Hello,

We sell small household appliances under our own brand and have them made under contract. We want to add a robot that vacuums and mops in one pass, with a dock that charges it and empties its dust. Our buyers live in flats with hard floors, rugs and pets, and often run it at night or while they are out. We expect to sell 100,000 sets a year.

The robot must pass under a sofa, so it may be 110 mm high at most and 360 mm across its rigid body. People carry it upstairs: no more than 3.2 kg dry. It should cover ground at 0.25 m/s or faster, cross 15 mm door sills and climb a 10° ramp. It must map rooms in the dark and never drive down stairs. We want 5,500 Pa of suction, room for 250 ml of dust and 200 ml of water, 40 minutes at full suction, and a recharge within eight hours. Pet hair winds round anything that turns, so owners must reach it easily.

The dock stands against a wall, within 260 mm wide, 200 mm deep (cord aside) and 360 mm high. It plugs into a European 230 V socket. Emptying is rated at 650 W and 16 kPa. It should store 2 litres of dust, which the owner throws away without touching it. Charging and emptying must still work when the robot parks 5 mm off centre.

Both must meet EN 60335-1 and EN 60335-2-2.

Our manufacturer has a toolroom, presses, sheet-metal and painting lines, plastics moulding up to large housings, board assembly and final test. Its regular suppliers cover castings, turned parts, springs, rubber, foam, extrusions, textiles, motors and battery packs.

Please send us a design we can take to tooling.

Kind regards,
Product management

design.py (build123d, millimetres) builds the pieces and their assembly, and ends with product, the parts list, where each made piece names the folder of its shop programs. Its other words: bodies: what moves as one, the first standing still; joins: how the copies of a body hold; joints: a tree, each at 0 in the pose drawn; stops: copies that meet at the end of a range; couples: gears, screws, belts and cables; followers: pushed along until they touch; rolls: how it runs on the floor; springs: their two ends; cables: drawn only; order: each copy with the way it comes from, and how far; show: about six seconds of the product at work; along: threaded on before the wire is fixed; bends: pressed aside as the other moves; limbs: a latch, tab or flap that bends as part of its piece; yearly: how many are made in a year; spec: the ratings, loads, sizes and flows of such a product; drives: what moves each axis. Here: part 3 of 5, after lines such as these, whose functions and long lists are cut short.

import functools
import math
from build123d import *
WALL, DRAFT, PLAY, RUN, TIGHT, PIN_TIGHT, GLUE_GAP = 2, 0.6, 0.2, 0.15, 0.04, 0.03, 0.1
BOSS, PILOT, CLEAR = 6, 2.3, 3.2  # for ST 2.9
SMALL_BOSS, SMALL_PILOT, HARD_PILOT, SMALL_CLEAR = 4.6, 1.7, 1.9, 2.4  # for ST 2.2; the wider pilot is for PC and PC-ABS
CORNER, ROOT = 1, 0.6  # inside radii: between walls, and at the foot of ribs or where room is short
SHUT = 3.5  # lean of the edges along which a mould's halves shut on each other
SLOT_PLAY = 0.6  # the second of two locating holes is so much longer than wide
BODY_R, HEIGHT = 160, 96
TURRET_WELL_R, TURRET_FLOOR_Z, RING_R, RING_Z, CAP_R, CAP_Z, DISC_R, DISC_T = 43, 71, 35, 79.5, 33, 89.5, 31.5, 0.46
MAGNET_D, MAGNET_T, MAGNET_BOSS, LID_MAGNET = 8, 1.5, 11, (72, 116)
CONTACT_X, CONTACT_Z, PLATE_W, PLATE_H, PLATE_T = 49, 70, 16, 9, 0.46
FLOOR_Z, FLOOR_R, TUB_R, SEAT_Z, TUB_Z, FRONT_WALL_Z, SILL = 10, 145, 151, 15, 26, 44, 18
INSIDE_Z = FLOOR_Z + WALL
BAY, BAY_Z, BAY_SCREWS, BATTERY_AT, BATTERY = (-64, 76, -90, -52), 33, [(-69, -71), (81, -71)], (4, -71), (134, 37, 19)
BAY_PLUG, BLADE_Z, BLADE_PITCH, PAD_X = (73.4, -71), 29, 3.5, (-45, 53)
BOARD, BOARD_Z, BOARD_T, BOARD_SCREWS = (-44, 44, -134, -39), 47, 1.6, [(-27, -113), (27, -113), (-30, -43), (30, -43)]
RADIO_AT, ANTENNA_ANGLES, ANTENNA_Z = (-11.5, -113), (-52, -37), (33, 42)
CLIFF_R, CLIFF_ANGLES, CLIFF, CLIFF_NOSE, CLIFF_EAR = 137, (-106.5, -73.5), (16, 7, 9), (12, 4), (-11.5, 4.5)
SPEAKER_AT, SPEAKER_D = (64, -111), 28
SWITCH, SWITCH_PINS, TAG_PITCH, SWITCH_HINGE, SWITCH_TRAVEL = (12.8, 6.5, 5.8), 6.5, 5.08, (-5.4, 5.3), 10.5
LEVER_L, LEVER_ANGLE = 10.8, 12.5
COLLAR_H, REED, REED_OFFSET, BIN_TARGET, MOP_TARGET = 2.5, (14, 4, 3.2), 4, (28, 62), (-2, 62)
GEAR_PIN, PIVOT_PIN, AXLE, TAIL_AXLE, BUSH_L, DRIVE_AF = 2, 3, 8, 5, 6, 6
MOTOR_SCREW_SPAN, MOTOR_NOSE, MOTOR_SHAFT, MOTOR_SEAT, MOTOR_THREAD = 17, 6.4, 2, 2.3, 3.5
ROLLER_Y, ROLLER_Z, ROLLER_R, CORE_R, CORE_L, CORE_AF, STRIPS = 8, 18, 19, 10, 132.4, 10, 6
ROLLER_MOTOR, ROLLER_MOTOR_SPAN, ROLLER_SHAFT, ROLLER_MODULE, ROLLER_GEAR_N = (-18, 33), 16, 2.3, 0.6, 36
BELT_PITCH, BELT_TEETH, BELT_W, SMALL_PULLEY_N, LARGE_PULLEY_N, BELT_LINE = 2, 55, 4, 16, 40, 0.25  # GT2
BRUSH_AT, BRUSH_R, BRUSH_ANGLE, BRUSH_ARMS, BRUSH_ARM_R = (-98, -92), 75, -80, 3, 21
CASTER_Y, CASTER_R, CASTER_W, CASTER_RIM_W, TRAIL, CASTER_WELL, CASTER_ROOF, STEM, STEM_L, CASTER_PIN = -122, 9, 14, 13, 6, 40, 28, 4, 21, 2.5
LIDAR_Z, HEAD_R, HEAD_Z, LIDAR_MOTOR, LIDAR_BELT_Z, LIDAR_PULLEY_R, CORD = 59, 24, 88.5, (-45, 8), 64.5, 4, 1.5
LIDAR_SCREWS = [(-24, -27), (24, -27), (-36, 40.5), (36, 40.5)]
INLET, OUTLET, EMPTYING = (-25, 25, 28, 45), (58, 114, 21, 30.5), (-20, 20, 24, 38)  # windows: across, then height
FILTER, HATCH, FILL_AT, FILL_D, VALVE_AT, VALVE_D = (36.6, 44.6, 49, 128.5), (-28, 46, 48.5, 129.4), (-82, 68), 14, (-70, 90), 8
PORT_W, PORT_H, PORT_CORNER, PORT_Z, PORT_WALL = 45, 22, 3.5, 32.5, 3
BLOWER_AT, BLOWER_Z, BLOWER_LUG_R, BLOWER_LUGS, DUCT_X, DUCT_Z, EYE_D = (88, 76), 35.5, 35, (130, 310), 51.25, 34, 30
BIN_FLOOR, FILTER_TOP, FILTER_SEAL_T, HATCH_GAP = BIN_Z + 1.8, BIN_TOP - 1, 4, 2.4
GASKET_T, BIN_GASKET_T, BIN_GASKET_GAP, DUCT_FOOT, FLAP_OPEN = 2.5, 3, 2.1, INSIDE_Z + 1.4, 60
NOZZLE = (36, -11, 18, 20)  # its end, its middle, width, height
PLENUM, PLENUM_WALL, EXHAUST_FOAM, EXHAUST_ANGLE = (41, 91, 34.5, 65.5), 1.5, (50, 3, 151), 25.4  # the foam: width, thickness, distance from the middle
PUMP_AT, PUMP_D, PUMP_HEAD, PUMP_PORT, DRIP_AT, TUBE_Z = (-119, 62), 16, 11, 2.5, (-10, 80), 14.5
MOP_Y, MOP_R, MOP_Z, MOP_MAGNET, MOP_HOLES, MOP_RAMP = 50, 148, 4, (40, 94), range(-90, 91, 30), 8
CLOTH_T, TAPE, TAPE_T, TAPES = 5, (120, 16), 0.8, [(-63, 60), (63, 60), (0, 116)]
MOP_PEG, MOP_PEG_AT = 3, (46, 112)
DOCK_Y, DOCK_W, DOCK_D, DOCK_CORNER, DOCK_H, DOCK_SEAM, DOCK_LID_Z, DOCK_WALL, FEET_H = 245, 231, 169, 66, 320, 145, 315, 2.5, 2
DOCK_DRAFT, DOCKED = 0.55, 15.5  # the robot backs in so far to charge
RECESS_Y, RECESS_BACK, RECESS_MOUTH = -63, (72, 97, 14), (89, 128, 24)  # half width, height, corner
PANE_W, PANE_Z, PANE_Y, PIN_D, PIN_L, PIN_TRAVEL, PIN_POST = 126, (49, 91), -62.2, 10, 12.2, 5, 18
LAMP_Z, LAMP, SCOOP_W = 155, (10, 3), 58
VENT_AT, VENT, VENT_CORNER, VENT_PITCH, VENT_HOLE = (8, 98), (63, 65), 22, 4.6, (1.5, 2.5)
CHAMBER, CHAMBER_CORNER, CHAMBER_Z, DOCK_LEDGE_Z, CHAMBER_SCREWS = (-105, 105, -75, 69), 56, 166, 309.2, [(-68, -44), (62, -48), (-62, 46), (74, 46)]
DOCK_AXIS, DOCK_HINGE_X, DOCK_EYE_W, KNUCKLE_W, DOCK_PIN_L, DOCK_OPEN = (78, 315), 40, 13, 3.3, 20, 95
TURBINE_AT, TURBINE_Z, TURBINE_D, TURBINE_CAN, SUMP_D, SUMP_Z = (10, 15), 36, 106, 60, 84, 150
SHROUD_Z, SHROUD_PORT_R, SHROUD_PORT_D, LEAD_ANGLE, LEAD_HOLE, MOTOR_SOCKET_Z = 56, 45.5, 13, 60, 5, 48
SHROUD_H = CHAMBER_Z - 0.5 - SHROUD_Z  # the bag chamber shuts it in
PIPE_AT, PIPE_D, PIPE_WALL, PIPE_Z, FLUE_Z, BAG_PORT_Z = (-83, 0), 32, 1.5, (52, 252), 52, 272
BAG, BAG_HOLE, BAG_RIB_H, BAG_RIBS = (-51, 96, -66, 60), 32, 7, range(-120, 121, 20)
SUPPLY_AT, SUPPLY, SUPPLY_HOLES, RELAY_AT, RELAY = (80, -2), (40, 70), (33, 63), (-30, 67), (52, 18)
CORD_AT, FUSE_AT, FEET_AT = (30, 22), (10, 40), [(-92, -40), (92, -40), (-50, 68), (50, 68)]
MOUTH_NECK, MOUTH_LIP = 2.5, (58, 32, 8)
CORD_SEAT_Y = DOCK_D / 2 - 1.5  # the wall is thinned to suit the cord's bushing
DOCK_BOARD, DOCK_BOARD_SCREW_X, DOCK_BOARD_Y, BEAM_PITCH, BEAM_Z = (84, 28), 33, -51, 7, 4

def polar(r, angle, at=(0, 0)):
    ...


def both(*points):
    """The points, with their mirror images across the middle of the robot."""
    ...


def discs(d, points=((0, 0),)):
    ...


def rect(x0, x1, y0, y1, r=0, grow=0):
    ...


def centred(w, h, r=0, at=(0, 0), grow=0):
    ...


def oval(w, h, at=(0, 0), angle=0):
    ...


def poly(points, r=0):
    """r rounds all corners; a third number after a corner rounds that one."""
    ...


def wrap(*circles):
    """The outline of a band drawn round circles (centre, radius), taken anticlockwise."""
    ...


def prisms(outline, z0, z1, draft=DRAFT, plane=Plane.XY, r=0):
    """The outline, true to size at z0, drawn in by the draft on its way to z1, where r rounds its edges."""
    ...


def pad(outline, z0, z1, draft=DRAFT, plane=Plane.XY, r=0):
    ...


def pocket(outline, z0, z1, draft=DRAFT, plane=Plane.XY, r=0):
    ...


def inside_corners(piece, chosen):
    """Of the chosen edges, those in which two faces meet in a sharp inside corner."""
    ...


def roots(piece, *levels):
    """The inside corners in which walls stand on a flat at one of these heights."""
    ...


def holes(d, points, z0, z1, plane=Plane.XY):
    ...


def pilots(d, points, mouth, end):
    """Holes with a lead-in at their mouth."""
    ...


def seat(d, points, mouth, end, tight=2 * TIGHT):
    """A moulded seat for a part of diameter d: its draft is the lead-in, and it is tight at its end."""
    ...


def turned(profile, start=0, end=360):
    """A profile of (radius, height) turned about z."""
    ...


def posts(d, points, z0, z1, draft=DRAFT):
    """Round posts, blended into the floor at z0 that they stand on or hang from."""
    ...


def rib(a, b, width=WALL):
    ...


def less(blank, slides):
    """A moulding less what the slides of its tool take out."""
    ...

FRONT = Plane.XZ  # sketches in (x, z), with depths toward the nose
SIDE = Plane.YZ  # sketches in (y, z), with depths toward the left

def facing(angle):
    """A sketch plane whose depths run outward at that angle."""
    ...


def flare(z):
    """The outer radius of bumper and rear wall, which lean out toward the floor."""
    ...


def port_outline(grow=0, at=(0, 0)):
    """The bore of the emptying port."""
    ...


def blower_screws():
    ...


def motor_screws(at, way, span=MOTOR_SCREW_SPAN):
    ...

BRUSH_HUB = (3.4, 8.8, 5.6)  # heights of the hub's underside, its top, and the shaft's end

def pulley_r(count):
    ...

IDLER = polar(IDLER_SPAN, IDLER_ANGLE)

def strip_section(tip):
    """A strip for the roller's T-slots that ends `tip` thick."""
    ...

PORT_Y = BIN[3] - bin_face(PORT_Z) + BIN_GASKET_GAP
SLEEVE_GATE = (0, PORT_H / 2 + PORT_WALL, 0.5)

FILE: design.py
def make_emptying_sleeve():
    """A rigid duct from the gasket on the bin's rear face through the rear wall, whose curve it follows."""
    long = BODY_R - PORT_Y
    with BuildPart() as sleeve:
        pad(port_outline(PORT_WALL), long, 0)
        pocket(port_outline(), long, 0)
        pocket(centred(8, 5.2, 2, SLEEVE_GATE[:2]), 0, SLEEVE_GATE[2], 60)  # sinks the gate below the gasket
        add(prisms(discs(2 * flare(PORT_Z), [(0, -PORT_Y)]), -PORT_H, PORT_H, 0, FRONT), mode=Mode.INTERSECT)
    return sleeve.part


def make_emptying_gasket():
    with BuildPart() as gasket:
        pad(port_outline(PORT_WALL - 0.1) - port_outline(-0.2), 0, BIN_GASKET_T, 0)
    return gasket.part


def duct_outline(grow=0):
    x, y = BLOWER_AT
    outline = poly([(DUCT_X, 41.5), (x + 30.5, 41.5), (x + 30.5, y + 3), (x - 9, y + 43), (DUCT_X, y + 43)], 3.5)
    return Sketch([Face(outline.wire().offset_2d(grow))]) if grow else outline


def make_duct_floor_gasket():
    with BuildPart() as gasket:
        pad(duct_outline(0.6) - duct_outline(-3), 0, 2, 0)
    return gasket.part


def blower_duct_blank():
    with BuildPart() as duct:
        pad(duct_outline(), DUCT_FOOT, DUCT_Z)
        pocket(duct_outline(-WALL), DUCT_FOOT, DUCT_Z - WALL, r=CORNER)
        pad(discs(BOSS, blower_screws()), DUCT_Z - 1, SEAT_Z)
        pad(discs(BOSS, blower_screws()), DUCT_Z, BLOWER_Z, 0)
        holes(EYE_D, [BLOWER_AT], DUCT_Z - WALL, DUCT_Z)
        pilots(PILOT, blower_screws(), SEAT_Z, DUCT_Z - 9.5)
        pilots(PILOT, blower_screws(), BLOWER_Z, DUCT_Z - 8)
    return duct.part


def blower_duct_slides():
    return [prisms(rect(*OUTLET, 3), DUCT_X - 1, DUCT_X + 4, 0, SIDE)]


def make_blower_duct():
    return less(blower_duct_blank(), blower_duct_slides())


def make_duct_gasket():
    y0, y1, z0, z1 = OUTLET
    with BuildPart() as gasket:
        pad(centred(y1 - y0, z1 - z0, 3, grow=3.2) - centred(y1 - y0, z1 - z0, 3), 0, GASKET_T, 0)
    return gasket.part


def make_blower_seal():
    with BuildPart() as seal:
        pad(discs(EYE_D + 14) - discs(EYE_D), 0, 2, 0)
    return seal.part


def make_exhaust_duct():
    """A soft plenum on the blower's nozzle that spreads the air over half the grille; z runs from the nozzle's mouth."""
    end, middle, wide, high = NOZZLE
    x, y, z = BLOWER_AT[0] + end, BLOWER_AT[1] + middle, BLOWER_Z + high / 2
    mouth = Pos(-y, -z, 0)
    with BuildPart() as duct:
        pad(centred(wide, high, 2, grow=PLENUM_WALL), 0, -4, 0)
        pad(mouth * rect(*PLENUM, 3), -PLENUM_WALL, 30, 0)
        pocket(centred(wide, high, 2, grow=-0.2), -4, 0, 0)
        pocket(mouth * rect(*PLENUM, 3, -PLENUM_WALL), 0, 30, 0)
        add(prisms(discs(2 * (flare(PLENUM[3]) - WALL - PLAY), [(-y, -x)]), -30, 30, 0, FRONT), mode=Mode.INTERSECT)
    return duct.part


def make_exhaust_foam():
    with BuildPart() as foam:
        pad(centred(EXHAUST_FOAM[0], PLENUM[3] - PLENUM[2] - 2 * PLENUM_WALL + 0.6, 2.5), 0, EXHAUST_FOAM[1], 0)
    return foam.part


def mop_outline(grow=0):
    with BuildSketch() as outline:
        Circle(MOP_R + grow)
        add(rect(-BODY_R, BODY_R, MOP_Y - grow, BODY_R), mode=Mode.INTERSECT)
        fillet(outline.vertices(), 8 + grow)
    return outline.sketch


def make_mop_plate():
    """It hangs on two magnets, and two pegs take its drag. A trough on its back feeds a row of holes, wider toward its ends, which the cloth touches and wicks dry."""
    top = MOP_Z + WALL
    y = DRIP_AT[1]
    with BuildPart() as plate:
        pad(mop_outline(), MOP_Z, top, 0)
        pad(mop_outline(-4), top, FLOOR_Z)
        pocket(mop_outline(-5.3), FLOOR_Z, top)
        ramp = [(MOP_Y, MOP_Z), (MOP_Y - MOP_RAMP, FLOOR_Z - 1), (MOP_Y - MOP_RAMP + 0.05, FLOOR_Z - 0.2), (MOP_Y - MOP_RAMP + 2, FLOOR_Z - 0.2), (MOP_Y + 0.5, top), (MOP_Y + 0.5, MOP_Z)]  # rides over sills
        add(prisms(poly(ramp), -MOP_R, MOP_R, 0, SIDE)[0] & prisms(rect(-MOP_R + 22, MOP_R - 22, 0, MOP_R), MOP_Z, FLOOR_Z)[0])
        pad(centred(190, 5, 2, (0, y), 1.3), top, FLOOR_Z)
        pocket(centred(190, 5, 2, (0, y)), FLOOR_Z, top)
        pad(discs(MOP_PEG, both(MOP_PEG_AT)), top, INSIDE_Z + 1)
        pad(discs(MAGNET_BOSS, both(MOP_MAGNET) + [MOP_TARGET]), top, FLOOR_Z)
        holes(MAGNET_D + GLUE_GAP, both(MOP_MAGNET) + [MOP_TARGET], FLOOR_Z - MAGNET_T, FLOOR_Z)
        pocket([centred(*TAPE, 0, at, PLAY) for at in TAPES], MOP_Z, MOP_Z + TAPE_T, 0)
        for x in MOP_HOLES:
            holes(1.5 + abs(x) / 60, [(x, y)], MOP_Z, top)
    return plate.part


def make_mop_cloth():
    """Its pile is squeezed from 5 to 4 between plate and floor, with about 4 N; the wheel springs give way before it takes more."""
    with BuildPart() as cloth:
        pad(mop_outline(1.5), 0, CLOTH_T, 0)
    return cloth.part


# The dock
def dock_outline(z, inset=0):
    """The tower's section; it is widest at the seam."""
    return centred(DOCK_W, DOCK_D, DOCK_CORNER, grow=-inset - abs(z - DOCK_SEAM) * math.tan(math.radians(DOCK_DRAFT)))


def recess(inset=0):
    """The hollow for the robot's tail: ruled from its flat back to its edge on the tower's front, and on beyond."""
    def arch(half, top, corner):
        foot = [(half + (top - corner - z) * 0.02, z) for z in (-10 + (top - corner + 10) * k / 5 for k in range(5))]
        right = foot + [polar(corner, 22.5 * k, (half - corner, top - corner)) for k in range(5)] + [((half - corner) * k / 4, top) for k in (3, 2, 1)]
        return right + [(0, top)] + [(-x, z) for x, z in right[::-1]]

    def front(x):
        return -DOCK_D / 2 + DOCK_CORNER - math.sqrt(DOCK_CORNER ** 2 - max(abs(x) - DOCK_W / 2 + DOCK_CORNER, 0) ** 2)

    back = [Vector(x, RECESS_Y + inset + (RECESS_BACK[1] - z) * 0.012, z) for x, z in arch(*(v + 0.3 * inset for v in RECESS_BACK))]
    edge = [Vector(x, front(x) + inset, z) for x, z in arch(*(v + 0.3 * inset for v in RECESS_MOUTH))]
    beyond = [a + (b - a) * ((-DOCK_D / 2 - 3 - a.Y) / (b.Y - a.Y)) for a, b in zip(back, edge)]
    wires = [Wire([Edge.make_spline(points, parameters=list(range(len(points)))), Edge.make_line(points[-1], points[0])]) for points in (back, beyond)]
    return Solid.make_loft(wires, ruled=True)


def dock_lower_blank():
    floor = FEET_H + DOCK_WALL
    post_top = DOCK_SEAM + 1
    with BuildPart() as lower:
        pad(dock_outline(DOCK_SEAM), DOCK_SEAM, FEET_H, DOCK_DRAFT)
        add(recess(), mode=Mode.SUBTRACT)
        brow = lower.edges().filter_by(GeomType.BSPLINE).filter_by(lambda e: e.length > 5 and e.center().Z > FEET_H + 1 and e.center().Y < RECESS_Y - 3)
        fillet(brow, 7)
        pad(dock_outline(DOCK_SEAM, 1.3), DOCK_SEAM, DOCK_SEAM + 3, 0)  # lip for the upper housing
        room = (prisms(dock_outline(DOCK_SEAM, DOCK_WALL - 0.03), DOCK_SEAM + 3, floor, DOCK_DRAFT)[0] - recess(DOCK_WALL + 0.3)).solid()
        brow = room.edges().filter_by(GeomType.BSPLINE).filter_by(lambda e: e.center().Z > floor + 1 and e.center().Y < RECESS_Y - 1)
        rounded = room.fillet(DOCK_WALL, brow)
        add(rounded.fillet(DOCK_WALL / 2, rounded.faces().filter_by(Plane.XY).sort_by(Axis.Z)[0].edges()), mode=Mode.SUBTRACT)
        add(room & prisms(centred(60, 20, 0, (0, RECESS_Y)), floor, floor + WALL, -DRAFT)[0], mode=Mode.SUBTRACT)  # square for the floor duct
        posts(17, CHAMBER_SCREWS, floor, post_top - 14, 1)
        pocket(discs(13, CHAMBER_SCREWS), FEET_H, post_top - 16, 1, r=CORNER)
        posts(7, CHAMBER_SCREWS, post_top - 14, post_top)
        pilots(2.8, CHAMBER_SCREWS, post_top, post_top - 14)
        posts(TURBINE_CAN + 11, [TURBINE_AT], floor, TURBINE_Z + 6)
        pocket(discs(TURBINE_CAN + 6.8, [TURBINE_AT]), TURBINE_Z + 6, floor, r=CORNER)
        pad([rib(polar(18, a, TURBINE_AT), polar(TURBINE_CAN / 2 + 4, a, TURBINE_AT), 2.2) for a in range(0, 360, 60)], floor, TURBINE_Z - 3)
        pad([rib(at, polar(TURBINE_CAN / 2 + 4.5, math.degrees(math.atan2(at[1] - TURBINE_AT[1], at[0] - TURBINE_AT[0])), TURBINE_AT)) - discs(14, [at]) for at in CHAMBER_SCREWS[1:3]], floor, TURBINE_Z - 6)
        fillet(inside_corners(lower, lambda edge: edge.center().Z < TURBINE_Z - 10 and edge.center().Y > RECESS_Y + 6), ROOT)
        posts(BOSS, supply_screws() + relay_screws(), floor, floor + 9)
        pilots(PILOT, supply_screws() + relay_screws(), floor + 9, floor)
        pocket(discs(12.4, FEET_AT), FEET_H, FEET_H + 1, 0)
    return lower.part


def supply_screws():
    return [(SUPPLY_AT[0] + i * SUPPLY_HOLES[0] / 2, SUPPLY_AT[1] + j * SUPPLY_HOLES[1] / 2) for i in (-1, 1) for j in (-1, 1)]


def relay_screws():
    return [(RELAY_AT[0] + i * (RELAY[0] / 2 - 3.5), RELAY_AT[1]) for i in (-1, 1)]


def vent_holes():
    """A honeycomb of holes, largest in the middle: (y, z, diameter)."""
    found = []
    for column in range(-8, 9):
        for row in range(-8, 9):
            y, z = column * VENT_PITCH * math.sqrt(3) / 2, (row + column % 2 / 2) * VENT_PITCH
            if math.hypot(max(abs(y) - VENT[0] / 2 + VENT_CORNER, 0), max(abs(z) - VENT[1] / 2 + VENT_CORNER, 0)) < VENT_CORNER:
                found.append((VENT_AT[0] + y, VENT_AT[1] + z, round(VENT_HOLE[1] - (VENT_HOLE[1] - VENT_HOLE[0]) * (2 * math.hypot(y, z) / VENT[1]) ** 2 * 0.8, 1)))
    return found


def dock_lower_slides():
    vents = [[Solid.make_cylinder(d / 2, 10, Plane((side * (DOCK_W / 2 - 8.5), y, z), z_dir=(side, 0, 0))) for y, z, d in vent_holes()] for side in (1, -1)]
    pane = rect(-PANE_W / 2, PANE_W / 2, *PANE_Z, 8, PLAY)
    front = prisms(pane, -RECESS_Y + 2, -PANE_Y, 0, FRONT) + prisms(rect(-PANE_W / 2, PANE_W / 2, *PANE_Z, 8, -4), -PANE_Y, -RECESS_Y - 5, 0, FRONT)
    front += prisms(port_outline(MOUTH_NECK, (0, PORT_Z)), -RECESS_Y + 2, -RECESS_Y - 5, 0, FRONT)
    cord = discs(STRAIN_RELIEF_BUSH_HOLE, [CORD_AT]) & centred(2 * STRAIN_RELIEF_BUSH_HOLE, STRAIN_RELIEF_BUSH_FLATS, 0, CORD_AT)
    rear = prisms([cord, discs(12.2, [FUSE_AT])], -DOCK_D / 2 - 1, -DOCK_D / 2 + 5, 0, FRONT)
    rear += prisms(discs(STRAIN_RELIEF_BUSH_HEAD + 1, [CORD_AT]), -DOCK_D / 2 - 1, -CORD_SEAT_Y, 0, FRONT)
    return vents + [front, rear]


def make_dock_lower_housing():
    return less(dock_lower_blank(), dock_lower_slides())


def chamber_outline(grow=0):
    return rect(*CHAMBER, CHAMBER_CORNER, grow)


def dock_upper_blank():
    foot, top = DOCK_SEAM + 0.4, DOCK_LID_Z - 0.5
    hinge_y, hinge_z = DOCK_AXIS
    with BuildPart() as upper:
        pad(dock_outline(foot), foot, top, DOCK_DRAFT)
        pocket(dock_outline(foot, DOCK_WALL), foot, DOCK_LEDGE_Z - WALL, DOCK_DRAFT, r=CORNER)
        pocket(dock_outline(DOCK_SEAM, 1.15), foot, DOCK_SEAM + 3, 0)
        pocket(dock_outline(top, 2), top, DOCK_LEDGE_Z)
        pocket(chamber_outline(PLAY), DOCK_LEDGE_Z, DOCK_LEDGE_Z - WALL, 0)
        pocket(rect(-DOCK_W, DOCK_W, hinge_y - 4, DOCK_D), top, DOCK_LEDGE_Z)  # room for the lid to swing
        face = -DOCK_D / 2 + (top - DOCK_SEAM) * math.tan(math.radians(DOCK_DRAFT))
        scoop = prisms(poly([(face + 1.2, top), (face - 1.2, top - 8), (face - 1.2, top)]), -SCOOP_W, SCOOP_W, 0, SIDE)[0]
        add(scoop & prisms(oval(SCOOP_W, 9, (0, top)), -face - 3, -face + 3, 0, FRONT)[0], mode=Mode.SUBTRACT)  # finger hold under the lid's edge
        for x in (-DOCK_HINGE_X, DOCK_HINGE_X):  # hinge eyes
            eye = prisms(rect(hinge_y - 2.2, hinge_y + 2.2, DOCK_LEDGE_Z - 1, hinge_z + 2.2, 0) & oval(24, 4.4, (hinge_y, hinge_z - 9.8), 90), x - DOCK_EYE_W, x + DOCK_EYE_W, 0, SIDE)[0]
            add(eye & prisms(centred(DOCK_EYE_W, 4.5, 0, (x, hinge_y)), DOCK_LEDGE_Z - 1, DOCK_H)[0])
        edge, _ = polar(dock_outline(DOCK_LID_Z).bounding_box().max.Y - hinge_y, DOCK_OPEN, (hinge_y, 0))
        pad(rect(-DOCK_W / 2 + DOCK_CORNER, DOCK_W / 2 - DOCK_CORNER, edge - 2.6, edge), DOCK_LEDGE_Z, hinge_z - 2.8)  # a rail stops the open lid at its knuckles and along its rear edge; the dock tips at 4 N on the lid, a quarter of what the hinge bears
    return upper.part


def dock_upper_slides():
    lamp = prisms(oval(*LAMP, (0, LAMP_Z), 90), DOCK_D / 2 + 1, DOCK_D / 2 - 4, 0, FRONT)
    return [lamp] + [prisms(discs(GEAR_PIN - PIN_TIGHT, [DOCK_AXIS]), x - DOCK_EYE_W / 2 - 1, x + DOCK_EYE_W / 2 + 1, 0, SIDE) for x in (DOCK_HINGE_X, -DOCK_HINGE_X)]


def make_dock_upper_housing():
    return less(dock_upper_blank(), dock_upper_slides())


DOCK_LID_UNDER = DOCK_H - DOCK_LID_Z - 2.2


def eye_notches():
    """The lid's notches for the hinge eyes. Their sides lean for the mould, and a bevel keeps the thin edge off the eye."""
    y, under = DOCK_AXIS[0], DOCK_LID_UNDER
    section = prisms(poly([(y + 1.5, 0), (y + 1.5, under), (y + 6, under + 1), (y + 11, 0)]), -DOCK_W / 2, DOCK_W / 2, 0, SIDE)[0]
    wide = DOCK_EYE_W + 2 * PLAY + 2 * under * math.tan(math.radians(SHUT))
    return [section & sides for sides in prisms([centred(wide, 30, 0, at) for at in both((DOCK_HINGE_X, y))], 0, under + 2, SHUT)]


def dock_lid_blank():
    high, y, under = DOCK_H - DOCK_LID_Z, DOCK_AXIS[0], DOCK_LID_UNDER
    with BuildPart() as lid:
        pad(dock_outline(DOCK_LID_Z), 0, high, 1)
        fillet(lid.edges().group_by(Axis.Z)[-1], 1.2)
        pocket(dock_outline(DOCK_LID_Z, 1.8), 0, under, 1)
        add(eye_notches(), mode=Mode.SUBTRACT)
        knuckle = discs(5, [(y, 0)]) + poly([(y - 5.5, under), (y - 2, 0), (y + 3.8, 0), (y + 3.8, under)])
        for x in (-DOCK_HINGE_X, DOCK_HINGE_X):  # a knuckle on each side of each eye
            for way in (-1, 1):
                pad(knuckle, x + way * (DOCK_EYE_W / 2 + PLAY), x + way * (DOCK_EYE_W / 2 + PLAY + KNUCKLE_W), 0, SIDE)
        pad([rib((x, CHAMBER[2] + 8), (x, CHAMBER[3] - 8), 1.5) for x in range(-60, 61, 30)], under, high - 13.2)  # ribs that bear the full suction
    return lid.part


def dock_lid_slides():
    """The bores for the hinge pins, and their ways in through the skirt's rear corners."""
    at, inner, outer = [(DOCK_AXIS[0], 0)], DOCK_HINGE_X - DOCK_PIN_L / 2, DOCK_HINGE_X + DOCK_PIN_L / 2
    return [prisms(discs(GEAR_PIN + RUN, at), s * (inner - 0.5), s * (outer + 0.5), 0, SIDE) + prisms(discs(GEAR_PIN + 1.4, at), s * (outer + 0.5), s * (DOCK_W / 2 - 30), 0, SIDE) for s in (1, -1)]


def make_dock_lid():
    return less(dock_lid_blank(), dock_lid_slides())


def make_dock_window():
    """Infrared-passing pane with the two posts of the charging pins; its face is at z = 2."""
    middle = sum(PANE_Z) / 2
    pins, screws = both((CONTACT_X, CONTACT_Z - middle)), both((DOCK_BOARD_SCREW_X, 0))
    with BuildPart() as pane:
        pad(centred(PANE_W, PANE_Z[1] - PANE_Z[0], 8), 0, WALL, 0)
        chamfer(pane.edges().group_by(Axis.Z)[-1], 0.5)
        pad([oval(PIN_POST, PIN_D, (x, y - (PIN_POST - PIN_D) / 2), 90) for x, y in pins], WALL, PIN_L)
        fillet(pane.edges().group_by(Axis.Z)[-1], 0.8)
        pocket(discs(PIN_D - 4, [(x, y - PIN_POST + PIN_D) for x, y in pins]), 0, PIN_L - WALL)  # cores the posts
        seat(7, pins, PIN_L, PIN_L / 2, -GLUE_GAP / 2)
        seat(7, pins, 0, PIN_L / 2, -GLUE_GAP)
        pad(discs(SMALL_BOSS, screws), 0, PANE_Y - DOCK_BOARD_Y)
        pilots(HARD_PILOT, screws, PANE_Y - DOCK_BOARD_Y, -1)
    return pane.part


def make_light_guide():
    with BuildPart() as guide:
        pad(oval(LAMP[0] - 0.1, LAMP[1] - 0.1), 0, DOCK_WALL, 0)
        pad(oval(LAMP[0] + 2, 6.4), 0, -1.5, 0)
        pad(discs(5.6), -1.5, -6)
        holes(3 + GLUE_GAP, [(0, 0)], -6, -1.5)  # takes the 3 mm LED
    return guide.part


# Inside the dock
def make_beacon_baffle():
    """Parts the three beams: each side LED shines past the edge of a mask and only to its own side, the middle one through a slit."""
    screws = both((DOCK_BOARD_SCREW_X, 0))
    with BuildPart() as baffle:
        pad(rect(-DOCK_BOARD_SCREW_X, DOCK_BOARD_SCREW_X, 0, BEAM_Z + 3, 1, 4), 0, -1.2, 0)
        pad([centred(1.2, 9, 0, at) for at in both((BEAM_PITCH / 2, BEAM_Z + 2))], -1.2, PANE_Y - DOCK_BOARD_Y + PLAY)
        pocket([centred(1.2, 7, 0, (0, BEAM_Z))] + [rect(s * (BEAM_PITCH + 1), s * (BEAM_PITCH + 17), BEAM_Z - 4, BEAM_Z + 4, 0.5) for s in (-1, 1)], 0, -1.2, 0)
        pocket([discs(SMALL_BOSS - TIGHT, screws[:1]), oval(SMALL_BOSS + SLOT_PLAY + PLAY, SMALL_BOSS - TIGHT, screws[1])], 0, -1.2, 0)  # a hole and a slot grip the window's bosses
    return baffle.part


def make_dock_lid_gasket():
    with BuildPart() as gasket:
        pad(chamber_outline(2) - chamber_outline(-4), 0, 3, 0)
    return gasket.part


def make_bag_chamber():
    """Hangs by its flange in the upper housing and draws it down onto the lower one."""
    flange, floor, foot = DOCK_LEDGE_Z + WALL, CHAMBER_Z + DOCK_WALL, DOCK_SEAM + 1
    lean = WALL * math.tan(math.radians(DRAFT))
    with BuildPart() as chamber:
        pad(chamber_outline(), DOCK_LEDGE_Z, CHAMBER_Z)
        pad(chamber_outline(3.5), DOCK_LEDGE_Z, flange, 0)
        pad(chamber_outline(), flange, DOCK_LID_Z + 0.6)  # the lip that the lid's gasket meets
        fillet(roots(chamber, flange), CORNER)
        posts(SUMP_D + 2 * WALL, [TURBINE_AT], CHAMBER_Z, SUMP_Z)
        posts(12.6, CHAMBER_SCREWS, CHAMBER_Z, foot)
        posts(PIPE_D + 2 * WALL, [PIPE_AT], CHAMBER_Z, CHAMBER_Z - 8)
        pocket(chamber_outline(lean - DOCK_WALL), DOCK_LID_Z + 0.6, floor, r=DOCK_WALL / 2)
        spokes = prisms([rib(polar(SUMP_D / 2 + 4, a, TURBINE_AT), polar(DOCK_W / 2 + 20, a, TURBINE_AT), 2.7) for a in BAG_RIBS], floor, BAG_PORT_Z - 10, 0.5)
        walls, room = prisms(chamber_outline(-1), DOCK_LEDGE_Z, CHAMBER_Z)[0], prisms(chamber_outline(-7), DOCK_LEDGE_Z, floor + BAG_RIB_H)[0]
        add([(spoke & walls) - room for spoke in spokes])  # ribs hold the bag off floor and walls, so that air reaches the sump from all its sides
        fillet(roots(chamber, floor), ROOT)
        holes(2.4, [BAG_LEAD], CHAMBER_Z, floor)
        pocket(discs(SUMP_D, [TURBINE_AT]), floor, SUMP_Z + WALL, r=CORNER)
        pocket(discs(8.6, CHAMBER_SCREWS), floor, foot + WALL)
        holes(3.8, CHAMBER_SCREWS, foot, foot + WALL)
        pocket(discs(PIPE_D + 0.3, [PIPE_AT]), floor, CHAMBER_Z - 8)
        holes(7, [TURBINE_AT] + [polar(9.5 * ring, 60 * k / ring, TURBINE_AT) for ring in (1, 2) for k in range(6 * ring)], SUMP_Z, SUMP_Z + WALL)  # finger guard over the fan's eye
    return chamber.part


def make_filter_grid():
    """Lies over the sump and carries the bag; it lifts out for washing the motor's filter."""
    with BuildPart() as grid:
        pad(discs(SUMP_D + 5) - discs(SUMP_D - 5), 0, WALL, 0)
        pad(discs(SUMP_D - 0.6) - discs(SUMP_D - 4), 0, -WALL, 0)
        pad([rib(polar(8, a), polar(SUMP_D / 2 + 2, a)) for a in range(0, 360, 30)] + [discs(19) - discs(15)], 0, BAG_RIB_H)
    return grid.part


def make_motor_filter():
    with BuildPart() as foam:
        pad(discs(SUMP_D), 0, 10, 0)
    return foam.part


def make_turbine_seal():
    with BuildPart() as seal:
        add(turned([(26, 0), (TURBINE_D / 2 - 0.9, 0), (TURBINE_D / 2 - 0.9, -8), (TURBINE_D / 2 + 2.5, -8), (TURBINE_D / 2 + 2.5, 2.5), (42, 2.5), (42, 4.8), (38.5, 4.8), (38.5, 2.5), (26, 2.5)]))
    return seal.part


def make_turbine_cup():
    with BuildPart() as cup:
        add(turned([(16, -3), (TURBINE_CAN / 2 + 3.1, -3), (TURBINE_CAN / 2 + 3.1, 10), (TURBINE_CAN / 2 - 0.6, 10), (TURBINE_CAN / 2 - 0.6, 0), (16, 0)]))
    return cup.part


def make_motor_shroud():
    """Quiets the vacuum motor; the air leaves downward through foam. z = 0 is the underside of its floor."""
    foot, top, neck, wide = TURBINE_Z + 6 - SHROUD_Z, SHROUD_H, TURBINE_CAN + 6.6, TURBINE_D + 6
    with BuildPart() as shroud:
        pad(discs(wide + 2 * DOCK_WALL), top, 0)
        pad(discs(neck + 2 * DOCK_WALL), 0, foot)
        pocket(discs(wide), top, DOCK_WALL)
        pocket(discs(neck), foot, DOCK_WALL, -DRAFT)
        holes(SHROUD_PORT_D, [polar(SHROUD_PORT_R, a) for a in range(0, 360, 30) if a != LEAD_ANGLE], 0, DOCK_WALL)
        holes(LEAD_HOLE, [polar(SHROUD_PORT_R, LEAD_ANGLE)], 0, DOCK_WALL)
    return shroud.part

def make_acoustic_foam():
    """Covers every port of the shroud and catches the motor's carbon dust; the leads fill its one hole."""
    with BuildPart() as foam:
        pad(discs(TURBINE_D + 3.6) - discs(TURBINE_CAN + 12) - discs(LEAD_HOLE, [polar(SHROUD_PORT_R, LEAD_ANGLE)]), 0, 10, 0)
    return foam.part


def flue_outline(inset=0):
    y = RECESS_Y + 4
    with BuildSketch() as outline:
        add(wrap(((-23, y + 6), 6 - inset), ((23, y + 6), 6 - inset), ((20, y + 20), 9 - inset), ((-23, y + 20), 6 - inset)))
        ends = outline.vertices()
        branch = wrap(((-18, y + 21), 15 - inset), (PIPE_AT, 19 - inset))
        add(branch)
        fillet(outline.vertices().filter_by(lambda v: min(v.distance_to(end) for end in ends + branch.vertices()) > 1e-3), WALL + inset)  # where the branch joins
    return outline.sketch


def floor_duct_blank():
    floor = FEET_H + DOCK_WALL
    with BuildPart() as duct:
        pad(flue_outline(), floor, FLUE_Z)
        pad(discs(PIPE_D + 4.2, [PIPE_AT]), FLUE_Z, FLUE_Z + 10)
        pocket(flue_outline(WALL), floor, FLUE_Z - WALL, r=CORNER)
        pocket(discs(PIPE_D + 0.3, [PIPE_AT]), FLUE_Z + 10, FLUE_Z)
        holes(PIPE_D - 2 * PIPE_WALL, [PIPE_AT], FLUE_Z - WALL, FLUE_Z)
    return duct.part


def floor_duct_slides():
    return [prisms(port_outline(MOUTH_NECK, (0, PORT_Z)), -RECESS_Y - 3, -RECESS_Y - 8, 0, FRONT)]


def make_floor_duct():
    return less(floor_duct_blank(), floor_duct_slides())


MOUTH_Y = RECESS_Y + 8


def make_suction_mouth():
    """Its thick lip follows the tail of the docked robot, which presses it in a little; the lip still covers the port if the robot stands 6 to one side."""
    reach = DOCK_Y + MOUTH_Y - DOCKED
    with BuildPart() as mouth:
        pad(port_outline(MOUTH_NECK + 0.05), 0, reach - TUB_R, 0)
        pad(centred(*MOUTH_LIP), MOUTH_Y - RECESS_Y - 0.6, reach - TUB_R, 0)
        pocket(port_outline(), 0, reach - TUB_R, 0)
        pocket(discs(2 * flare(PORT_Z) - 1.2, [(0, reach)]), -PORT_H, PORT_H, 0, FRONT)
    return mouth.part


def make_riser_cuff():
    """Stretched over the duct's socket and the pipe, so that the chamber lifts out with its pipe."""
    socket, pipe = PIPE_D / 2 + 1.7, PIPE_D / 2 - 0.4
    with BuildPart() as cuff:
        add(turned([(socket, -7), (socket + 2, -7), (socket + 2, 2), (pipe + 2, 2), (pipe + 2, 7), (pipe + 0.9, 7), (pipe, 5), (pipe, 0), (socket, 0)]))
    return cuff.part


def make_riser_pipe():
    with BuildPart() as pipe:
        pad(discs(PIPE_D) - discs(PIPE_D - 2 * PIPE_WALL), 0, PIPE_Z[1] - PIPE_Z[0], 0)
    return pipe.part


HOLDER_X, HOLDER_Z, HOLDER_PORT, HOLDER_DRAFT, RAIL_LIP = 23, (PIPE_Z[1] - 10, BAG_PORT_Z + 22), 24, 0.5, 4
COLLAR, COLLAR_SEAL, COLLAR_GAP = (50, 1.6), (42, 4), 2.9  # the card squeezes its seal from 4 to 2.9
COLLAR_X, COLLAR_Z = HOLDER_X + COLLAR_GAP, HOLDER_Z[0] + WALL
BAG_SWITCH_X, BAG_SWITCH_Z, BAG_SWITCH_PRESS = COLLAR_X + COLLAR[1] / 2, COLLAR_Z - 6.1, 9
BAG_LEAD = (PIPE_AT[0] + BAG_SWITCH_X, PIPE_AT[1])


def between_rails(back):
    """The gap between the lower halves of the holder's rails, whose edges lean for the mould."""
    return prisms(rect(back, HOLDER_X + 18, RAIL_LIP - COLLAR[0] / 2, COLLAR[0] / 2 - RAIL_LIP), BAG_PORT_Z, COLLAR_Z, SHUT)[0]


def bag_holder_blank():
    """The elbow on the riser pipe, with two rails that press the bag's card collar onto its seal, and under them a cradle for the bag switch."""
    low, high = HOLDER_Z
    half, duct, lean = COLLAR[0] / 2, HOLDER_PORT / 2 + WALL, (high - BAG_PORT_Z) * math.tan(math.radians(HOLDER_DRAFT))
    switch, foot = (SWITCH[2], SWITCH[0], 0, (BAG_SWITCH_X, 0)), BAG_SWITCH_Z - 1.5
    with BuildPart() as holder:
        for way, end, lip in ((-1, low, RAIL_LIP + 3), (1, high, RAIL_LIP)):
            rails = [rect(HOLDER_X - 1, COLLAR_X + COLLAR[1] + 2.2, side * (half - lip), side * (half + 2.6)) for side in (-1, 1)]
            pad([discs(PIPE_D + 4.8), rect(HOLDER_X - 2, HOLDER_X + 0.7, -half - 2.6, half + 2.6) + rails], BAG_PORT_Z, end)
            pad(rect(0, HOLDER_X - 1, -duct, duct), BAG_PORT_Z, BAG_PORT_Z + way * duct)
        pocket(rect(HOLDER_X - lean, COLLAR_X + COLLAR[1] + lean, -half - 0.7, half + 0.7), high, COLLAR_Z, HOLDER_DRAFT)
        add(between_rails(HOLDER_X + 1), mode=Mode.SUBTRACT)
        pad(centred(*switch, 1.7), COLLAR_Z, foot - 1.5)
        pocket(centred(*switch, (COLLAR_Z - foot) * math.tan(math.radians(HOLDER_DRAFT)) - TIGHT), COLLAR_Z, foot, HOLDER_DRAFT)
        pocket(centred(2.6, SWITCH[0] - 1, 0, (BAG_SWITCH_X, 0)), foot, foot - 1.5, 0)  # for the switch's tags
        pocket(discs(PIPE_D + 0.3), low, PIPE_Z[1])
        pocket(discs(PIPE_D - 1), PIPE_Z[1], high - WALL, r=CORNER)
    return holder.part


def bag_holder_slides():
    return [prisms(centred(HOLDER_PORT, HOLDER_PORT, 3, (0, BAG_PORT_Z)), HOLDER_X + 1, 6, plane=SIDE)]


def make_bag_holder():
    return less(bag_holder_blank(), bag_holder_slides())


def make_collar_seal():
    with BuildPart() as seal:
        pad(centred(COLLAR_SEAL[0], COLLAR_SEAL[0], 10) - discs(BAG_HOLE), 0, COLLAR_SEAL[1], 0)
    return seal.part


def make_dock_board():
    with BuildPart() as board:
        pad(centred(*DOCK_BOARD, 2), 0, BOARD_T, 0)
        holes(SMALL_CLEAR, both((DOCK_BOARD_SCREW_X, 0)), 0, BOARD_T)
    return board.part


# Bought parts, drawn simply to their sizes
@functools.cache
def make_screw(d, long, pointed=True):
    """A cross-recessed pan head: ISO 7049 if pointed, else ISO 7045."""
    head, high = {2.2: (4.2, 1.8), 2.5: (5, 2.1), 2.9: (5.5, 2.4), 3.5: (6.6, 2.9)}[d]
    tip = [(0.1 * d, -long), (d / 2, 0.8 * d - long)] if pointed else [(0.38 * d, -long), (d / 2, 0.12 * d - long)]
    with BuildPart() as screw:
        add(turned([(0, -long), *tip, (d / 2, 0), (head / 2, 0), (head / 2, 0.55 * high), (0.32 * head, high), (0, high)]))
        pocket([centred(0.5 * head, 0.12 * head), centred(0.12 * head, 0.5 * head)], high, 0.4 * high, 0)
    return screw.part


@functools.cache
def make_dowel(d, long):
    with BuildPart() as dowel:
        pad(discs(d), 0, long, 0)
        chamfer(dowel.edges().filter_by(GeomType.CIRCLE), d / 10)
    return dowel.part


def make_ring(bore, outside, long):
    with BuildPart() as ring:
        pad(discs(outside) - discs(bore), 0, long, 0)
    return ring.part


def make_magnet():
    with BuildPart() as magnet:
        pad(discs(MAGNET_D), 0, MAGNET_T, 0)
        chamfer(magnet.edges().filter_by(GeomType.CIRCLE), 0.15)
    return magnet.part


def make_caster_bush():
    with BuildPart() as bush:
        add(turned([(STEM / 2 + 0.03, -1), (4.5, -1), (4.5, 0), (STEM / 2 + 1, 0), (STEM / 2 + 1, 12), (STEM / 2 + 0.03, 12)]))
    return bush.part


def make_e_clip():
    with BuildPart() as clip:
        pad(discs(7) - discs(3.2) - rect(0, 4, -1.35, 1.35), 0, 0.6, 0)
    return clip.part


def make_motor_can(d, long, nose=MOTOR_NOSE, shaft=MOTOR_SHAFT, span=MOTOR_SCREW_SPAN, encoder=False):
    """A brushed motor's can with its magnets and end cap. Its face is on z = 0, with two M2.5 holes along y."""
    with BuildPart() as can:
        pad(discs(d), 0, -long, 0)
        fillet(can.edges().filter_by(GeomType.CIRCLE), 0.8)
        pad(discs(nose), 0, 1.6, 0)
        if encoder:
            pad(discs(d - 1), -long, -long - 1.6, 0)
            pad(centred(3.4, 13, 0, (-7.8, 0)), -long - 1.6, -long - 6, 0)  # six-way socket
        else:
            pad([centred(0.5, 2.4, 0, at) for at in both((d / 3, 0))], -long, -long - 2.5, 0)  # solder tags
        holes(0.6 * d, [(0, 0)], -3.5, 3.5 - long)
        holes(shaft + 0.04, [(0, 0)], 2, -long - 2 if encoder else 1 - long)
        holes(2.5, motor_screws((0, 0), 0, span), 0, -MOTOR_THREAD)
    return can.part


def make_motor_rotor(d, long, out, shaft=MOTOR_SHAFT, encoder=False):
    with BuildPart() as rotor:
        pad(discs(shaft), out, -long - 5 if encoder else 1.2 - long, 0)
        pad(discs(0.6 * d - 0.6), -3.6, 3.6 - long, 0)
        if encoder:
            pad(discs(11), -long - 2.4, -long - 5, 0)  # the magnet disc
    return rotor.part


def make_switch_case():
    """Subminiature microswitch, 13 x 6: it lies on z = 0, with its lever toward +y."""
    long, high, thick = SWITCH
    with BuildPart() as case:
        pad(rect(-long / 2, long / 2, -1.5, high - 1.5), 0, thick, 0)
        pad([centred(0.5, 3.5, 0, (x, -3.25)) for x in (-TAG_PITCH, 0, TAG_PITCH)], thick / 2 - 0.6, thick / 2 + 0.6, 0)
        holes(2, both((SWITCH_PINS / 2, 0)), 0, thick)
        holes(1.3, [SWITCH_HINGE], 1.2, thick - 1.2)
    return case.part


def make_switch_lever():
    with BuildPart() as lever:
        pad([discs(1.2, [SWITCH_HINGE]), rib(SWITCH_HINGE, polar(LEVER_L, LEVER_ANGLE, SWITCH_HINGE), 0.3)], 1.3, SWITCH[2] - 1.3, 0)
    return lever.part


def make_push_button():
    with BuildPart() as button:
        pad(centred(6, 6), 0, 3.5, 0)
        pad(discs(3.5), 3.5, 5, 0)
    return button.part


def make_battery():
    """Four 18650 cells, two abreast, and their protection board in a sleeve."""
    long, wide, high = BATTERY
    with BuildPart() as pack:
        pad(oval(wide, high, (0, high / 2)), -long / 2, long / 2, 0, SIDE)
        fillet(pack.faces().filter_by(Plane.YZ).edges(), 1.5)
        x, top = BAY_PLUG[0] - BATTERY_AT[0], BLADE_Z - INSIDE_Z - 0.3
        pad(rect(long / 2 - 1, x + 2, -6, 6), top - 9, top, 0)  # its socket
        pocket(blades(x), top - 6.5, top, 0)
    return pack.part


def blades(x=0):
    return [centred(2.4, 0.6, 0, (x, k * BLADE_PITCH)) for k in (-1, 0, 1)]


def make_battery_connector():
    """Snaps into the bay's roof from below; the pack plugs itself in as it is pushed home, and presses the flange against the roof."""
    under = BAY_Z - BLADE_Z
    roof = under + WALL
    with BuildPart() as connector:
        pad(centred(4.4, 13.8, 1), 0, roof + 3, 0)
        pad(centred(4.4, 18, 1), under - 1.2, under, 0)
        pad([poly([(s * 6.8, roof), (s * 7.5, roof), (s * 7.5, roof + 0.4), (s * 6.8, roof + 2.4)]) for s in (-1, 1)], -1, 1, 0, SIDE)  # barbs
        pad(blades(), 0, -6, 0)
    return connector.part


def make_cliff_sensor():
    with BuildPart() as sensor:
        pad(centred(*CLIFF[:2]), 0, CLIFF[2] - 3, 0)
        pad(centred(8, 4), CLIFF[2] - 3, CLIFF[2], 0)  # three-way socket
        pad(centred(*CLIFF_NOSE, 1), 0, -WALL, 0)
        ear, under = CLIFF_EAR
        pad(oval(2 * SMALL_BOSS, SMALL_BOSS, (ear + SMALL_BOSS / 2, 0)), under, CLIFF[2] - 3, 0)
        holes(SMALL_CLEAR, [(ear, 0)], under, CLIFF[2] - 3)
        holes(3, both((3, 0)), -WALL, -1.2)  # lamp and receiver
    return sensor.part


def make_reed_sensor():
    with BuildPart() as reed:
        pad(centred(*REED[:2], 0.5), 0, REED[2], 0)
    return reed.part


def make_antenna():
    """A flexible printed antenna, as it lies on the inside of the chassis' front wall."""
    wall = [(TUB_R - 1.95 + 0.2 * (z - TUB_Z) / (FRONT_WALL_Z - TUB_Z), z) for z in ANTENNA_Z]
    with BuildPart() as antenna:
        add(turned(wall + [(r - 0.3, z) for r, z in wall[::-1]], *ANTENNA_ANGLES))
    return antenna.part


def make_speaker():
    r = SPEAKER_D / 2
    with BuildPart() as speaker:
        add(turned([(0, 1), (4, 1.8), (r - 1.5, 0.8), (r - 1.5, 0), (r, 0), (r, 2.4), (8, 3.2), (8, 5), (0, 5)]))
    return speaker.part


def make_pump():
    with BuildPart() as pump:
        nozzles = both((PUMP_PORT, TUBE_Z - INSIDE_Z))
        pad(discs(PUMP_D), 0, PUMP_HEAD, 0)  # the head
        pad(discs(PUMP_D - 0.5) & centred(PUMP_D, 12), PUMP_HEAD, 33, 0)  # the motor
        pad(discs(3, nozzles), 0, PUMP_D / 2 + 6, 0, SIDE)
        holes(1.6, nozzles, PUMP_D / 2 + 6, 3, SIDE)
    return pump.part


def make_elbow(leg):
    """A hose elbow; one leg runs up z, the other along y."""
    with BuildPart() as elbow:
        pad(centred(5, 5, 1), -2.5, 2.3, 0)
        pad(discs(3), 2.3, leg, 0)
        pad(discs(3), -2.5, -8, 0, FRONT)
        holes(1.8, [(0, 0)], -1.2, leg)
        holes(1.6, [(0, 0)], 0, -8, FRONT)
    return elbow.part


def make_tank_valve():
    r = VALVE_D / 2
    with BuildPart() as valve:
        add(turned([(1.5, 0), (r, 0), (r, 1.8), (r + 1.5, 1.8), (r + 1.5, 3), (2.6, 3), (2.2, 5), (1.25, 5), (1.25, 1)]))
    return valve.part


def make_filter():
    x0, x1, y0, y1 = FILTER
    high = FILTER_TOP - BIN_FLOOR
    with BuildPart() as frame:
        pad(rect(y0, y1, 0, high), x0, x1, 0, SIDE)
        pocket([rect(y, y + 1.6, 2.5, high - 2.5) for y in (y0 + 3 + 4 * k for k in range(19))], x0, x1 - 1, 0, SIDE)  # pleats
        pocket([rect(y, y + 1.6, 2.5, high - 2.5) for y in (y0 + 5 + 4 * k for k in range(18))], x1, x0 + 1, 0, SIDE)
    return frame.part


def make_hook_tape():
    with BuildPart() as tape:
        pad(centred(*TAPE), 0, TAPE_T, 0)
    return tape.part


def make_bristle_strip():
    with BuildPart() as strip:
        pad(poly(strip_section(2.6)), -CORE_L / 2, CORE_L / 2, 0)
        pocket([rect(CORE_R + 1, ROLLER_R + 1, z - 0.6, z + 0.6) for z in range(-60, 61, 5)], -2, 2, 0, FRONT)
    return strip.part


def make_tuft():
    """Nylon bristles that leave their root in a fan and slope to the floor."""
    low = BRUSH_HUB[0]
    with BuildPart() as tuft:
        pad(rect(12.1, BRUSH_ARM_R + 1, -1.5, 1.5), low + 0.2, low + 3, 0)
        waist = (BRUSH_ARM_R + BRUSH_R) / 2
        half = [(BRUSH_ARM_R, 1.5), (waist, 2), (BRUSH_R - 0.4, 6.5)]
        fan = poly(half + [(BRUSH_R, 0)] + [(x, -y) for x, y in half[::-1]]) - [poly([(waist + 2, 0.5 * k), (BRUSH_R + 1, 1.8 * k - 0.3), (BRUSH_R + 1, 1.8 * k + 0.3)]) for k in (-2.5, -1.5, -0.5, 0.5, 1.5, 2.5)]
        slope = poly([(BRUSH_ARM_R, low + 0.2), (BRUSH_R, 0.1), (BRUSH_R, 2), (BRUSH_ARM_R, low + 3)])
        add(prisms(fan, 0, low + 3, 0)[0] & prisms(slope, -8, 8, 0, FRONT)[0])
    return tuft.part


def make_round_belt():
    with BuildPart() as belt:
        path = wrap(((0, 0), HEAD_R - 1 + CORD / 2), (LIDAR_MOTOR, LIDAR_PULLEY_R)).wire()
        sweep(Face(Wire.make_circle(CORD / 2, Plane(path @ 0, z_dir=path % 0))), path)
    return belt.part


def make_timing_belt():
    """GT2; its teeth are drawn on the two free runs only"""
    def loop(grow):
        return wrap((ROLLER_MOTOR, pulley_r(SMALL_PULLEY_N) + grow), (IDLER, pulley_r(LARGE_PULLEY_N) + grow))

    with BuildPart() as belt:
        pad(loop(0.38) - loop(-BELT_LINE), 0, BELT_W, 0)
        pad(discs(0.9, [tuple(run @ (k * BELT_PITCH / run.length))[:2] for run in loop(-BELT_LINE).edges().filter_by(GeomType.LINE) for k in range(2, 11)]), 0, BELT_W, 0)
    return belt.part


def make_lidar_base():
    """With the head's bearing, its power coil and the light gate that counts its turns."""
    with BuildPart() as base:
        pad([discs(60), wrap(((0, 0), 20), (LIDAR_MOTOR, 13))] + [wrap((at, 4.5), ((at[0] / 2, at[1] / 2), 7)) for at in LIDAR_SCREWS], 0, WALL, 0)
        pad(discs(30), WALL, WALL + 1, 0)
        pad(discs(20), WALL, 12, 0)
        pad(centred(12, 4.5, 0, (0, -26.5)), 0, -4.5, 0)  # four-way socket
        holes(CLEAR, LIDAR_SCREWS, 0, WALL)
        pad(discs(MOTOR_SCREW_SPAN + 5.4, [LIDAR_MOTOR]), WALL, MOTOR_SEAT, 0)
        holes(MOTOR_NOSE + 0.1, [LIDAR_MOTOR], 0, MOTOR_SEAT)
        holes(2.8, motor_screws(LIDAR_MOTOR, 0), 0, MOTOR_SEAT)
    return base.part


def make_lidar_head():
    low, high, groove = WALL + 1.1, HEAD_Z - LIDAR_Z, LIDAR_BELT_Z - LIDAR_Z
    with BuildPart() as head:
        add(turned([(10.05, low), (HEAD_R, low), (HEAD_R, groove - 1.3), (HEAD_R - 1, groove - 0.5), (HEAD_R - 1, groove + 0.5), (HEAD_R, groove + 1.3), (HEAD_R, high - 1), (HEAD_R - 1, high), (0, high), (0, 12.2), (10.05, 12.2)]))
        eye = RING_Z + 4.3 - LIDAR_Z
        pocket([oval(12, 7, (7, eye)), discs(5.5, [(-9, eye)])], HEAD_R, HEAD_R - 8, 0, facing(-62))  # camera and laser
    return head.part


def make_blower_scroll():
    end, middle, wide, high = NOZZLE
    with BuildPart() as scroll:
        pad(discs(60), 0, high, 0)
        pad(centred(wide, high, 2, (middle, high / 2)), 0, end, 0, SIDE)
        pad([wrap((polar(BLOWER_LUG_R, a), 3.5), (polar(26, a), 5)) for a in BLOWER_LUGS], 0, WALL, 0)
        pad(discs(38), high, high + 6, 0)  # the motor
        pad(centred(28, 26, 3), high + 6, high + 7.6, 0)  # its driver
        pad(centred(5, 10, 0, (-9, 0)), high + 7.6, high + 12, 0)
        pocket([discs(56), rect(0, end, middle - wide / 2 + 1.5, middle + wide / 2 - 1.5)], 1.5, high - 1.5, 0)
        holes(EYE_D - 4, [(0, 0)], 0, 1.5)
        holes(3.04, [(0, 0)], high - 1.5, high + 6)
        holes(CLEAR, [polar(BLOWER_LUG_R, a) for a in BLOWER_LUGS], 0, WALL)
    return scroll.part


def impeller(d, z0, z1, blades):
    """Backward-swept blades on a disc at z1."""
    pad(discs(d), z1, z1 + math.copysign(1.2, z0 - z1), 0)
    pad([rib(polar(0.22 * d, a), polar(0.48 * d, a - 45), 1) for a in range(0, 360, 360 // blades)], z1, z0, 0)


def make_blower_impeller():
    high = NOZZLE[3]
    with BuildPart() as wheel:
        impeller(48, 3, high - 1.6, 9)
        pad(discs(3), high - 2, high + 5.9, 0)
    return wheel.part


TURBINE_H = SUMP_Z - 4 - TURBINE_Z


def make_turbine_body():
    """A through-flow vacuum motor: air enters the fan at the top and leaves by the windows of the frame."""
    fan, can, low = TURBINE_D / 2, TURBINE_CAN / 2, TURBINE_H - 32
    with BuildPart() as body:
        add(turned([(4.02, 0), (can, 0), (can, low), (fan, low), (fan, TURBINE_H), (18, TURBINE_H), (18, TURBINE_H - 1), (fan - 1, TURBINE_H - 1), (fan - 1, low + 1.5), (can - 1, low + 1.5), (can - 1, low - 12), (19.5, low - 12), (19.5, 26), (can - 1, 26), (can - 1, 6), (4.02, 6)]))
        pocket(centred(26, 11, 2, (0, 18.5)), -can, can, 0, SIDE)
        pad(centred(12, 12, 1, (0, MOTOR_SOCKET_Z)), can - 1, can + 13, 0, FRONT)  # keyed two-way socket
    return body.part


def make_turbine_rotor():
    with BuildPart() as rotor:
        impeller(TURBINE_D - 12, TURBINE_H - 4, TURBINE_H - 20, 9)
        pad(discs(8), 0.5, TURBINE_H - 14, 0)
        pad(discs(20), 6.1, 24, 0)
        pad(discs(38), 24, TURBINE_H - 44, 0)
    return rotor.part


def make_dust_bag():
    """A fleece bag on a card collar, whose lower edge is bevelled to slide over the seal."""
    x0, x1, y0, y1 = BAG
    low, high, collar, port = CHAMBER_Z + DOCK_WALL + BAG_RIB_H, DOCK_LEDGE_Z - 3.5, PIPE_AT[0] + COLLAR_X - 0.25, [(PIPE_AT[1], BAG_PORT_Z)]

    def outline(inset):
        return wrap(((x0 + 12, y0 + 12), 12 - inset), ((x1 - 54, y0 + 54), 54 - inset), ((x1 - 54, y1 - 54), 54 - inset), ((x0 + 12, y1 - 12), 12 - inset))

    with BuildPart() as bag:
        pad(outline(0), low, high, 0)
        pad(centred(COLLAR[0], COLLAR[0], 2, (PIPE_AT[1], COLLAR_Z + COLLAR[0] / 2)), collar, collar + COLLAR[1], 0, SIDE)
        pocket(poly([(collar, COLLAR_Z), (collar + 0.8, COLLAR_Z), (collar, COLLAR_Z + 4)]), -COLLAR[0], COLLAR[0], 0, FRONT)
        pad(discs(BAG_HOLE + 3, port), collar, x0, 0, SIDE)
        pocket(outline(0.6), low + 0.6, high - 0.6, 0)
        holes(BAG_HOLE, port, collar, x0 + 1, SIDE)
    return bag.part


def make_pin_barrel():
    with BuildPart() as barrel:
        add(turned([(0, -4), (0.8, -4), (0.8, 0), (3.5, 0), (3.5, PIN_L), (4.2, PIN_L), (4.2, PIN_L + 0.6), (2.53, PIN_L + 0.6), (2.53, PIN_L - 1), (3, PIN_L - 1), (3, PIN_L - 5 - PIN_TRAVEL), (0, PIN_L - 5 - PIN_TRAVEL)]))
    return barrel.part


def make_pin_plunger():
    with BuildPart() as plunger:
        pad(discs(5), PIN_L - 1, PIN_L + 0.8 + PIN_TRAVEL, 0)
        fillet(plunger.edges().group_by(Axis.Z)[-1], 2)
        pad(discs(5.94), PIN_L - 1, PIN_L - 5, 0)
    return plunger.part


def make_lamp():
    with BuildPart() as led:
        pad(discs(3), 1, 5.16, 0)
        fillet(led.edges().group_by(Axis.Z)[-1], 1.45)
        pad(discs(3.8), 0, 1, 0)
        pad([centred(0.5, 0.5, 0, at) for at in both((1.25, 0))], 0, -4, 0)
    return led.part


def make_power_supply():
    with BuildPart() as supply:
        pad(centred(*SUPPLY), 0, BOARD_T, 0)
        pad([centred(20, 18, 1), centred(10, 5, 0, (0, 31)), centred(8, 5, 0, (0, -31))], BOARD_T, 12, 0)
        pad([centred(20, 18, 1), discs(10, [(-8, 18), (6, 18)]), discs(8, [(-7, -18), (5, -18)])], BOARD_T, 18, 0)
        holes(CLEAR, [(x - SUPPLY_AT[0], y - SUPPLY_AT[1]) for x, y in supply_screws()], 0, BOARD_T)
    return supply.part


def make_relay_module():
    with BuildPart() as relay:
        pad(centred(*RELAY), 0, BOARD_T, 0)
        pad(centred(29, 12.7, 0, (-3.5, 2)), BOARD_T, 17.3, 0)  # the relay, with coil and contacts at opposite ends
        pad(centred(7, 15, 0, (RELAY[0] / 2 - 10.5, 0)), BOARD_T, 11, 0)
        holes(CLEAR, both((RELAY[0] / 2 - 3.5, 0)), 0, BOARD_T)
    return relay.part


def make_fuse_holder():
    with BuildPart() as holder:
        add(turned([(0, -26), (5, -26), (5, -4), (6.6, -4), (6.6, -2.6), (6.05, -2.6), (6.05, 0), (7.5, 0), (7.5, 2), (5.5, 2), (5.5, 5), (0, 5)]))
    return holder.part


# The cord's bushing and its CEE 7/17 plug
STRAIN_RELIEF_BUSH_HOLE = 12  # panel hole, diameter
STRAIN_RELIEF_BUSH_FLATS = 10.8  # panel hole, across its two flats
STRAIN_RELIEF_BUSH_PANEL = 2.4  # thickest panel; the thinnest is 0.8
STRAIN_RELIEF_BUSH_HEAD = 15  # head, largest width
STRAIN_RELIEF_BUSH_HEAD_T = 6.4  # head stands out from the panel
STRAIN_RELIEF_BUSH_LENGTH = 16  # length in all
STRAIN_RELIEF_BUSH_CORD_W = 6  # cord width; the 6.4 cord is pinched
STRAIN_RELIEF_BUSH_CORD_H = 6  # cord height; equal to the width if round


def make_strain_relief_bush_bushing():
    tail, corner = STRAIN_RELIEF_BUSH_LENGTH - STRAIN_RELIEF_BUSH_HEAD_T, min(STRAIN_RELIEF_BUSH_CORD_W, STRAIN_RELIEF_BUSH_CORD_H) / 2 - 0.01
    with BuildPart() as bushing:
        Cylinder(STRAIN_RELIEF_BUSH_HOLE / 2 - 0.1, STRAIN_RELIEF_BUSH_PANEL + 0.1, align=(Align.CENTER, Align.CENTER, Align.MAX))
        with Locations((0, 0, -tail)):
            Cone(STRAIN_RELIEF_BUSH_HOLE / 2 - 0.9, STRAIN_RELIEF_BUSH_HOLE / 2 + 0.5, tail - STRAIN_RELIEF_BUSH_PANEL - 0.1, align=(Align.CENTER, Align.CENTER, Align.MIN))  # snaps behind the panel
        Box(2 * STRAIN_RELIEF_BUSH_HOLE, STRAIN_RELIEF_BUSH_FLATS - 0.2, 2 * STRAIN_RELIEF_BUSH_LENGTH, mode=Mode.INTERSECT)
        with BuildSketch():
            Circle(STRAIN_RELIEF_BUSH_HEAD / 2)
            Rectangle(STRAIN_RELIEF_BUSH_HEAD, STRAIN_RELIEF_BUSH_FLATS + 2.4, mode=Mode.INTERSECT)
        extrude(amount=STRAIN_RELIEF_BUSH_HEAD_T)
        fillet(bushing.faces().sort_by(Axis.Z)[-1].edges(), 0.8)
        with BuildSketch(Plane.XY.offset(-tail)):
            RectangleRounded(STRAIN_RELIEF_BUSH_CORD_W, STRAIN_RELIEF_BUSH_CORD_H, corner)
        extrude(amount=STRAIN_RELIEF_BUSH_LENGTH, mode=Mode.SUBTRACT)
        for y, z in ((0.5, -tail), (-0.5, -0.35 * tail), (0.5, 0.4 * STRAIN_RELIEF_BUSH_HEAD_T)):
            with BuildSketch(Plane.XY.offset(z)):
                with Locations((0, y)):
                    RectangleRounded(STRAIN_RELIEF_BUSH_CORD_W, STRAIN_RELIEF_BUSH_CORD_H, corner)
            extrude(amount=0.4 * tail, mode=Mode.SUBTRACT)  # what stays between are the ridges that bend and grip the cord
        with Locations((0, 0, -tail)):
            Box(2 * STRAIN_RELIEF_BUSH_HOLE, 0.3, tail, align=(Align.CENTER, Align.CENTER, Align.MIN), mode=Mode.SUBTRACT)  # split between the halves
        with Locations((0, 0, 0)):
            Box(STRAIN_RELIEF_BUSH_HEAD, 0.3, STRAIN_RELIEF_BUSH_HEAD_T, align=(Align.MAX, Align.CENTER, Align.MIN), mode=Mode.SUBTRACT)  # the other side of the head is the hinge
    return bushing.part


PLUG_CEE_D = 38.5  # largest diameter
PLUG_CEE_NOSE = 36.8  # diameter of the part that enters the socket
PLUG_CEE_DEEP = 17.5  # how far it enters the socket's recess
PLUG_CEE_PIN = 4.8  # pin diameter
PLUG_CEE_PIN_L = 19  # pin length
PLUG_CEE_APART = 19  # pins, centre to centre
PLUG_CEE_EARTH_Y = 10  # hole for a French socket's earth pin, from the middle
PLUG_CEE_SLOT = 7.5  # width of the two channels for the socket's earth clips
PLUG_CEE_FLOOR = 7  # floor of those channels, from the middle; CEE 7/17 has them deep enough to take a French earth pin too
PLUG_CEE_STRIPS = 0  # earth contact strips
PLUG_CEE_BODY = 38  # length of the body behind its face
PLUG_CEE_GRIP = [22, 15]  # width and thickness at the cord's end
PLUG_CEE_SLEEVE = 24  # length of the bend relief
PLUG_CEE_RINGS = 5  # ribs of the bend relief
PLUG_CEE_SCREW = 0  # recess of the screw in the face, 0 if moulded
PLUG_CEE_CORD = 6.4  # cord diameter (rewireable: the hole for it)
PLUG_CEE_SHOWN = 60  # length of cord drawn; make it longer to lay the cord
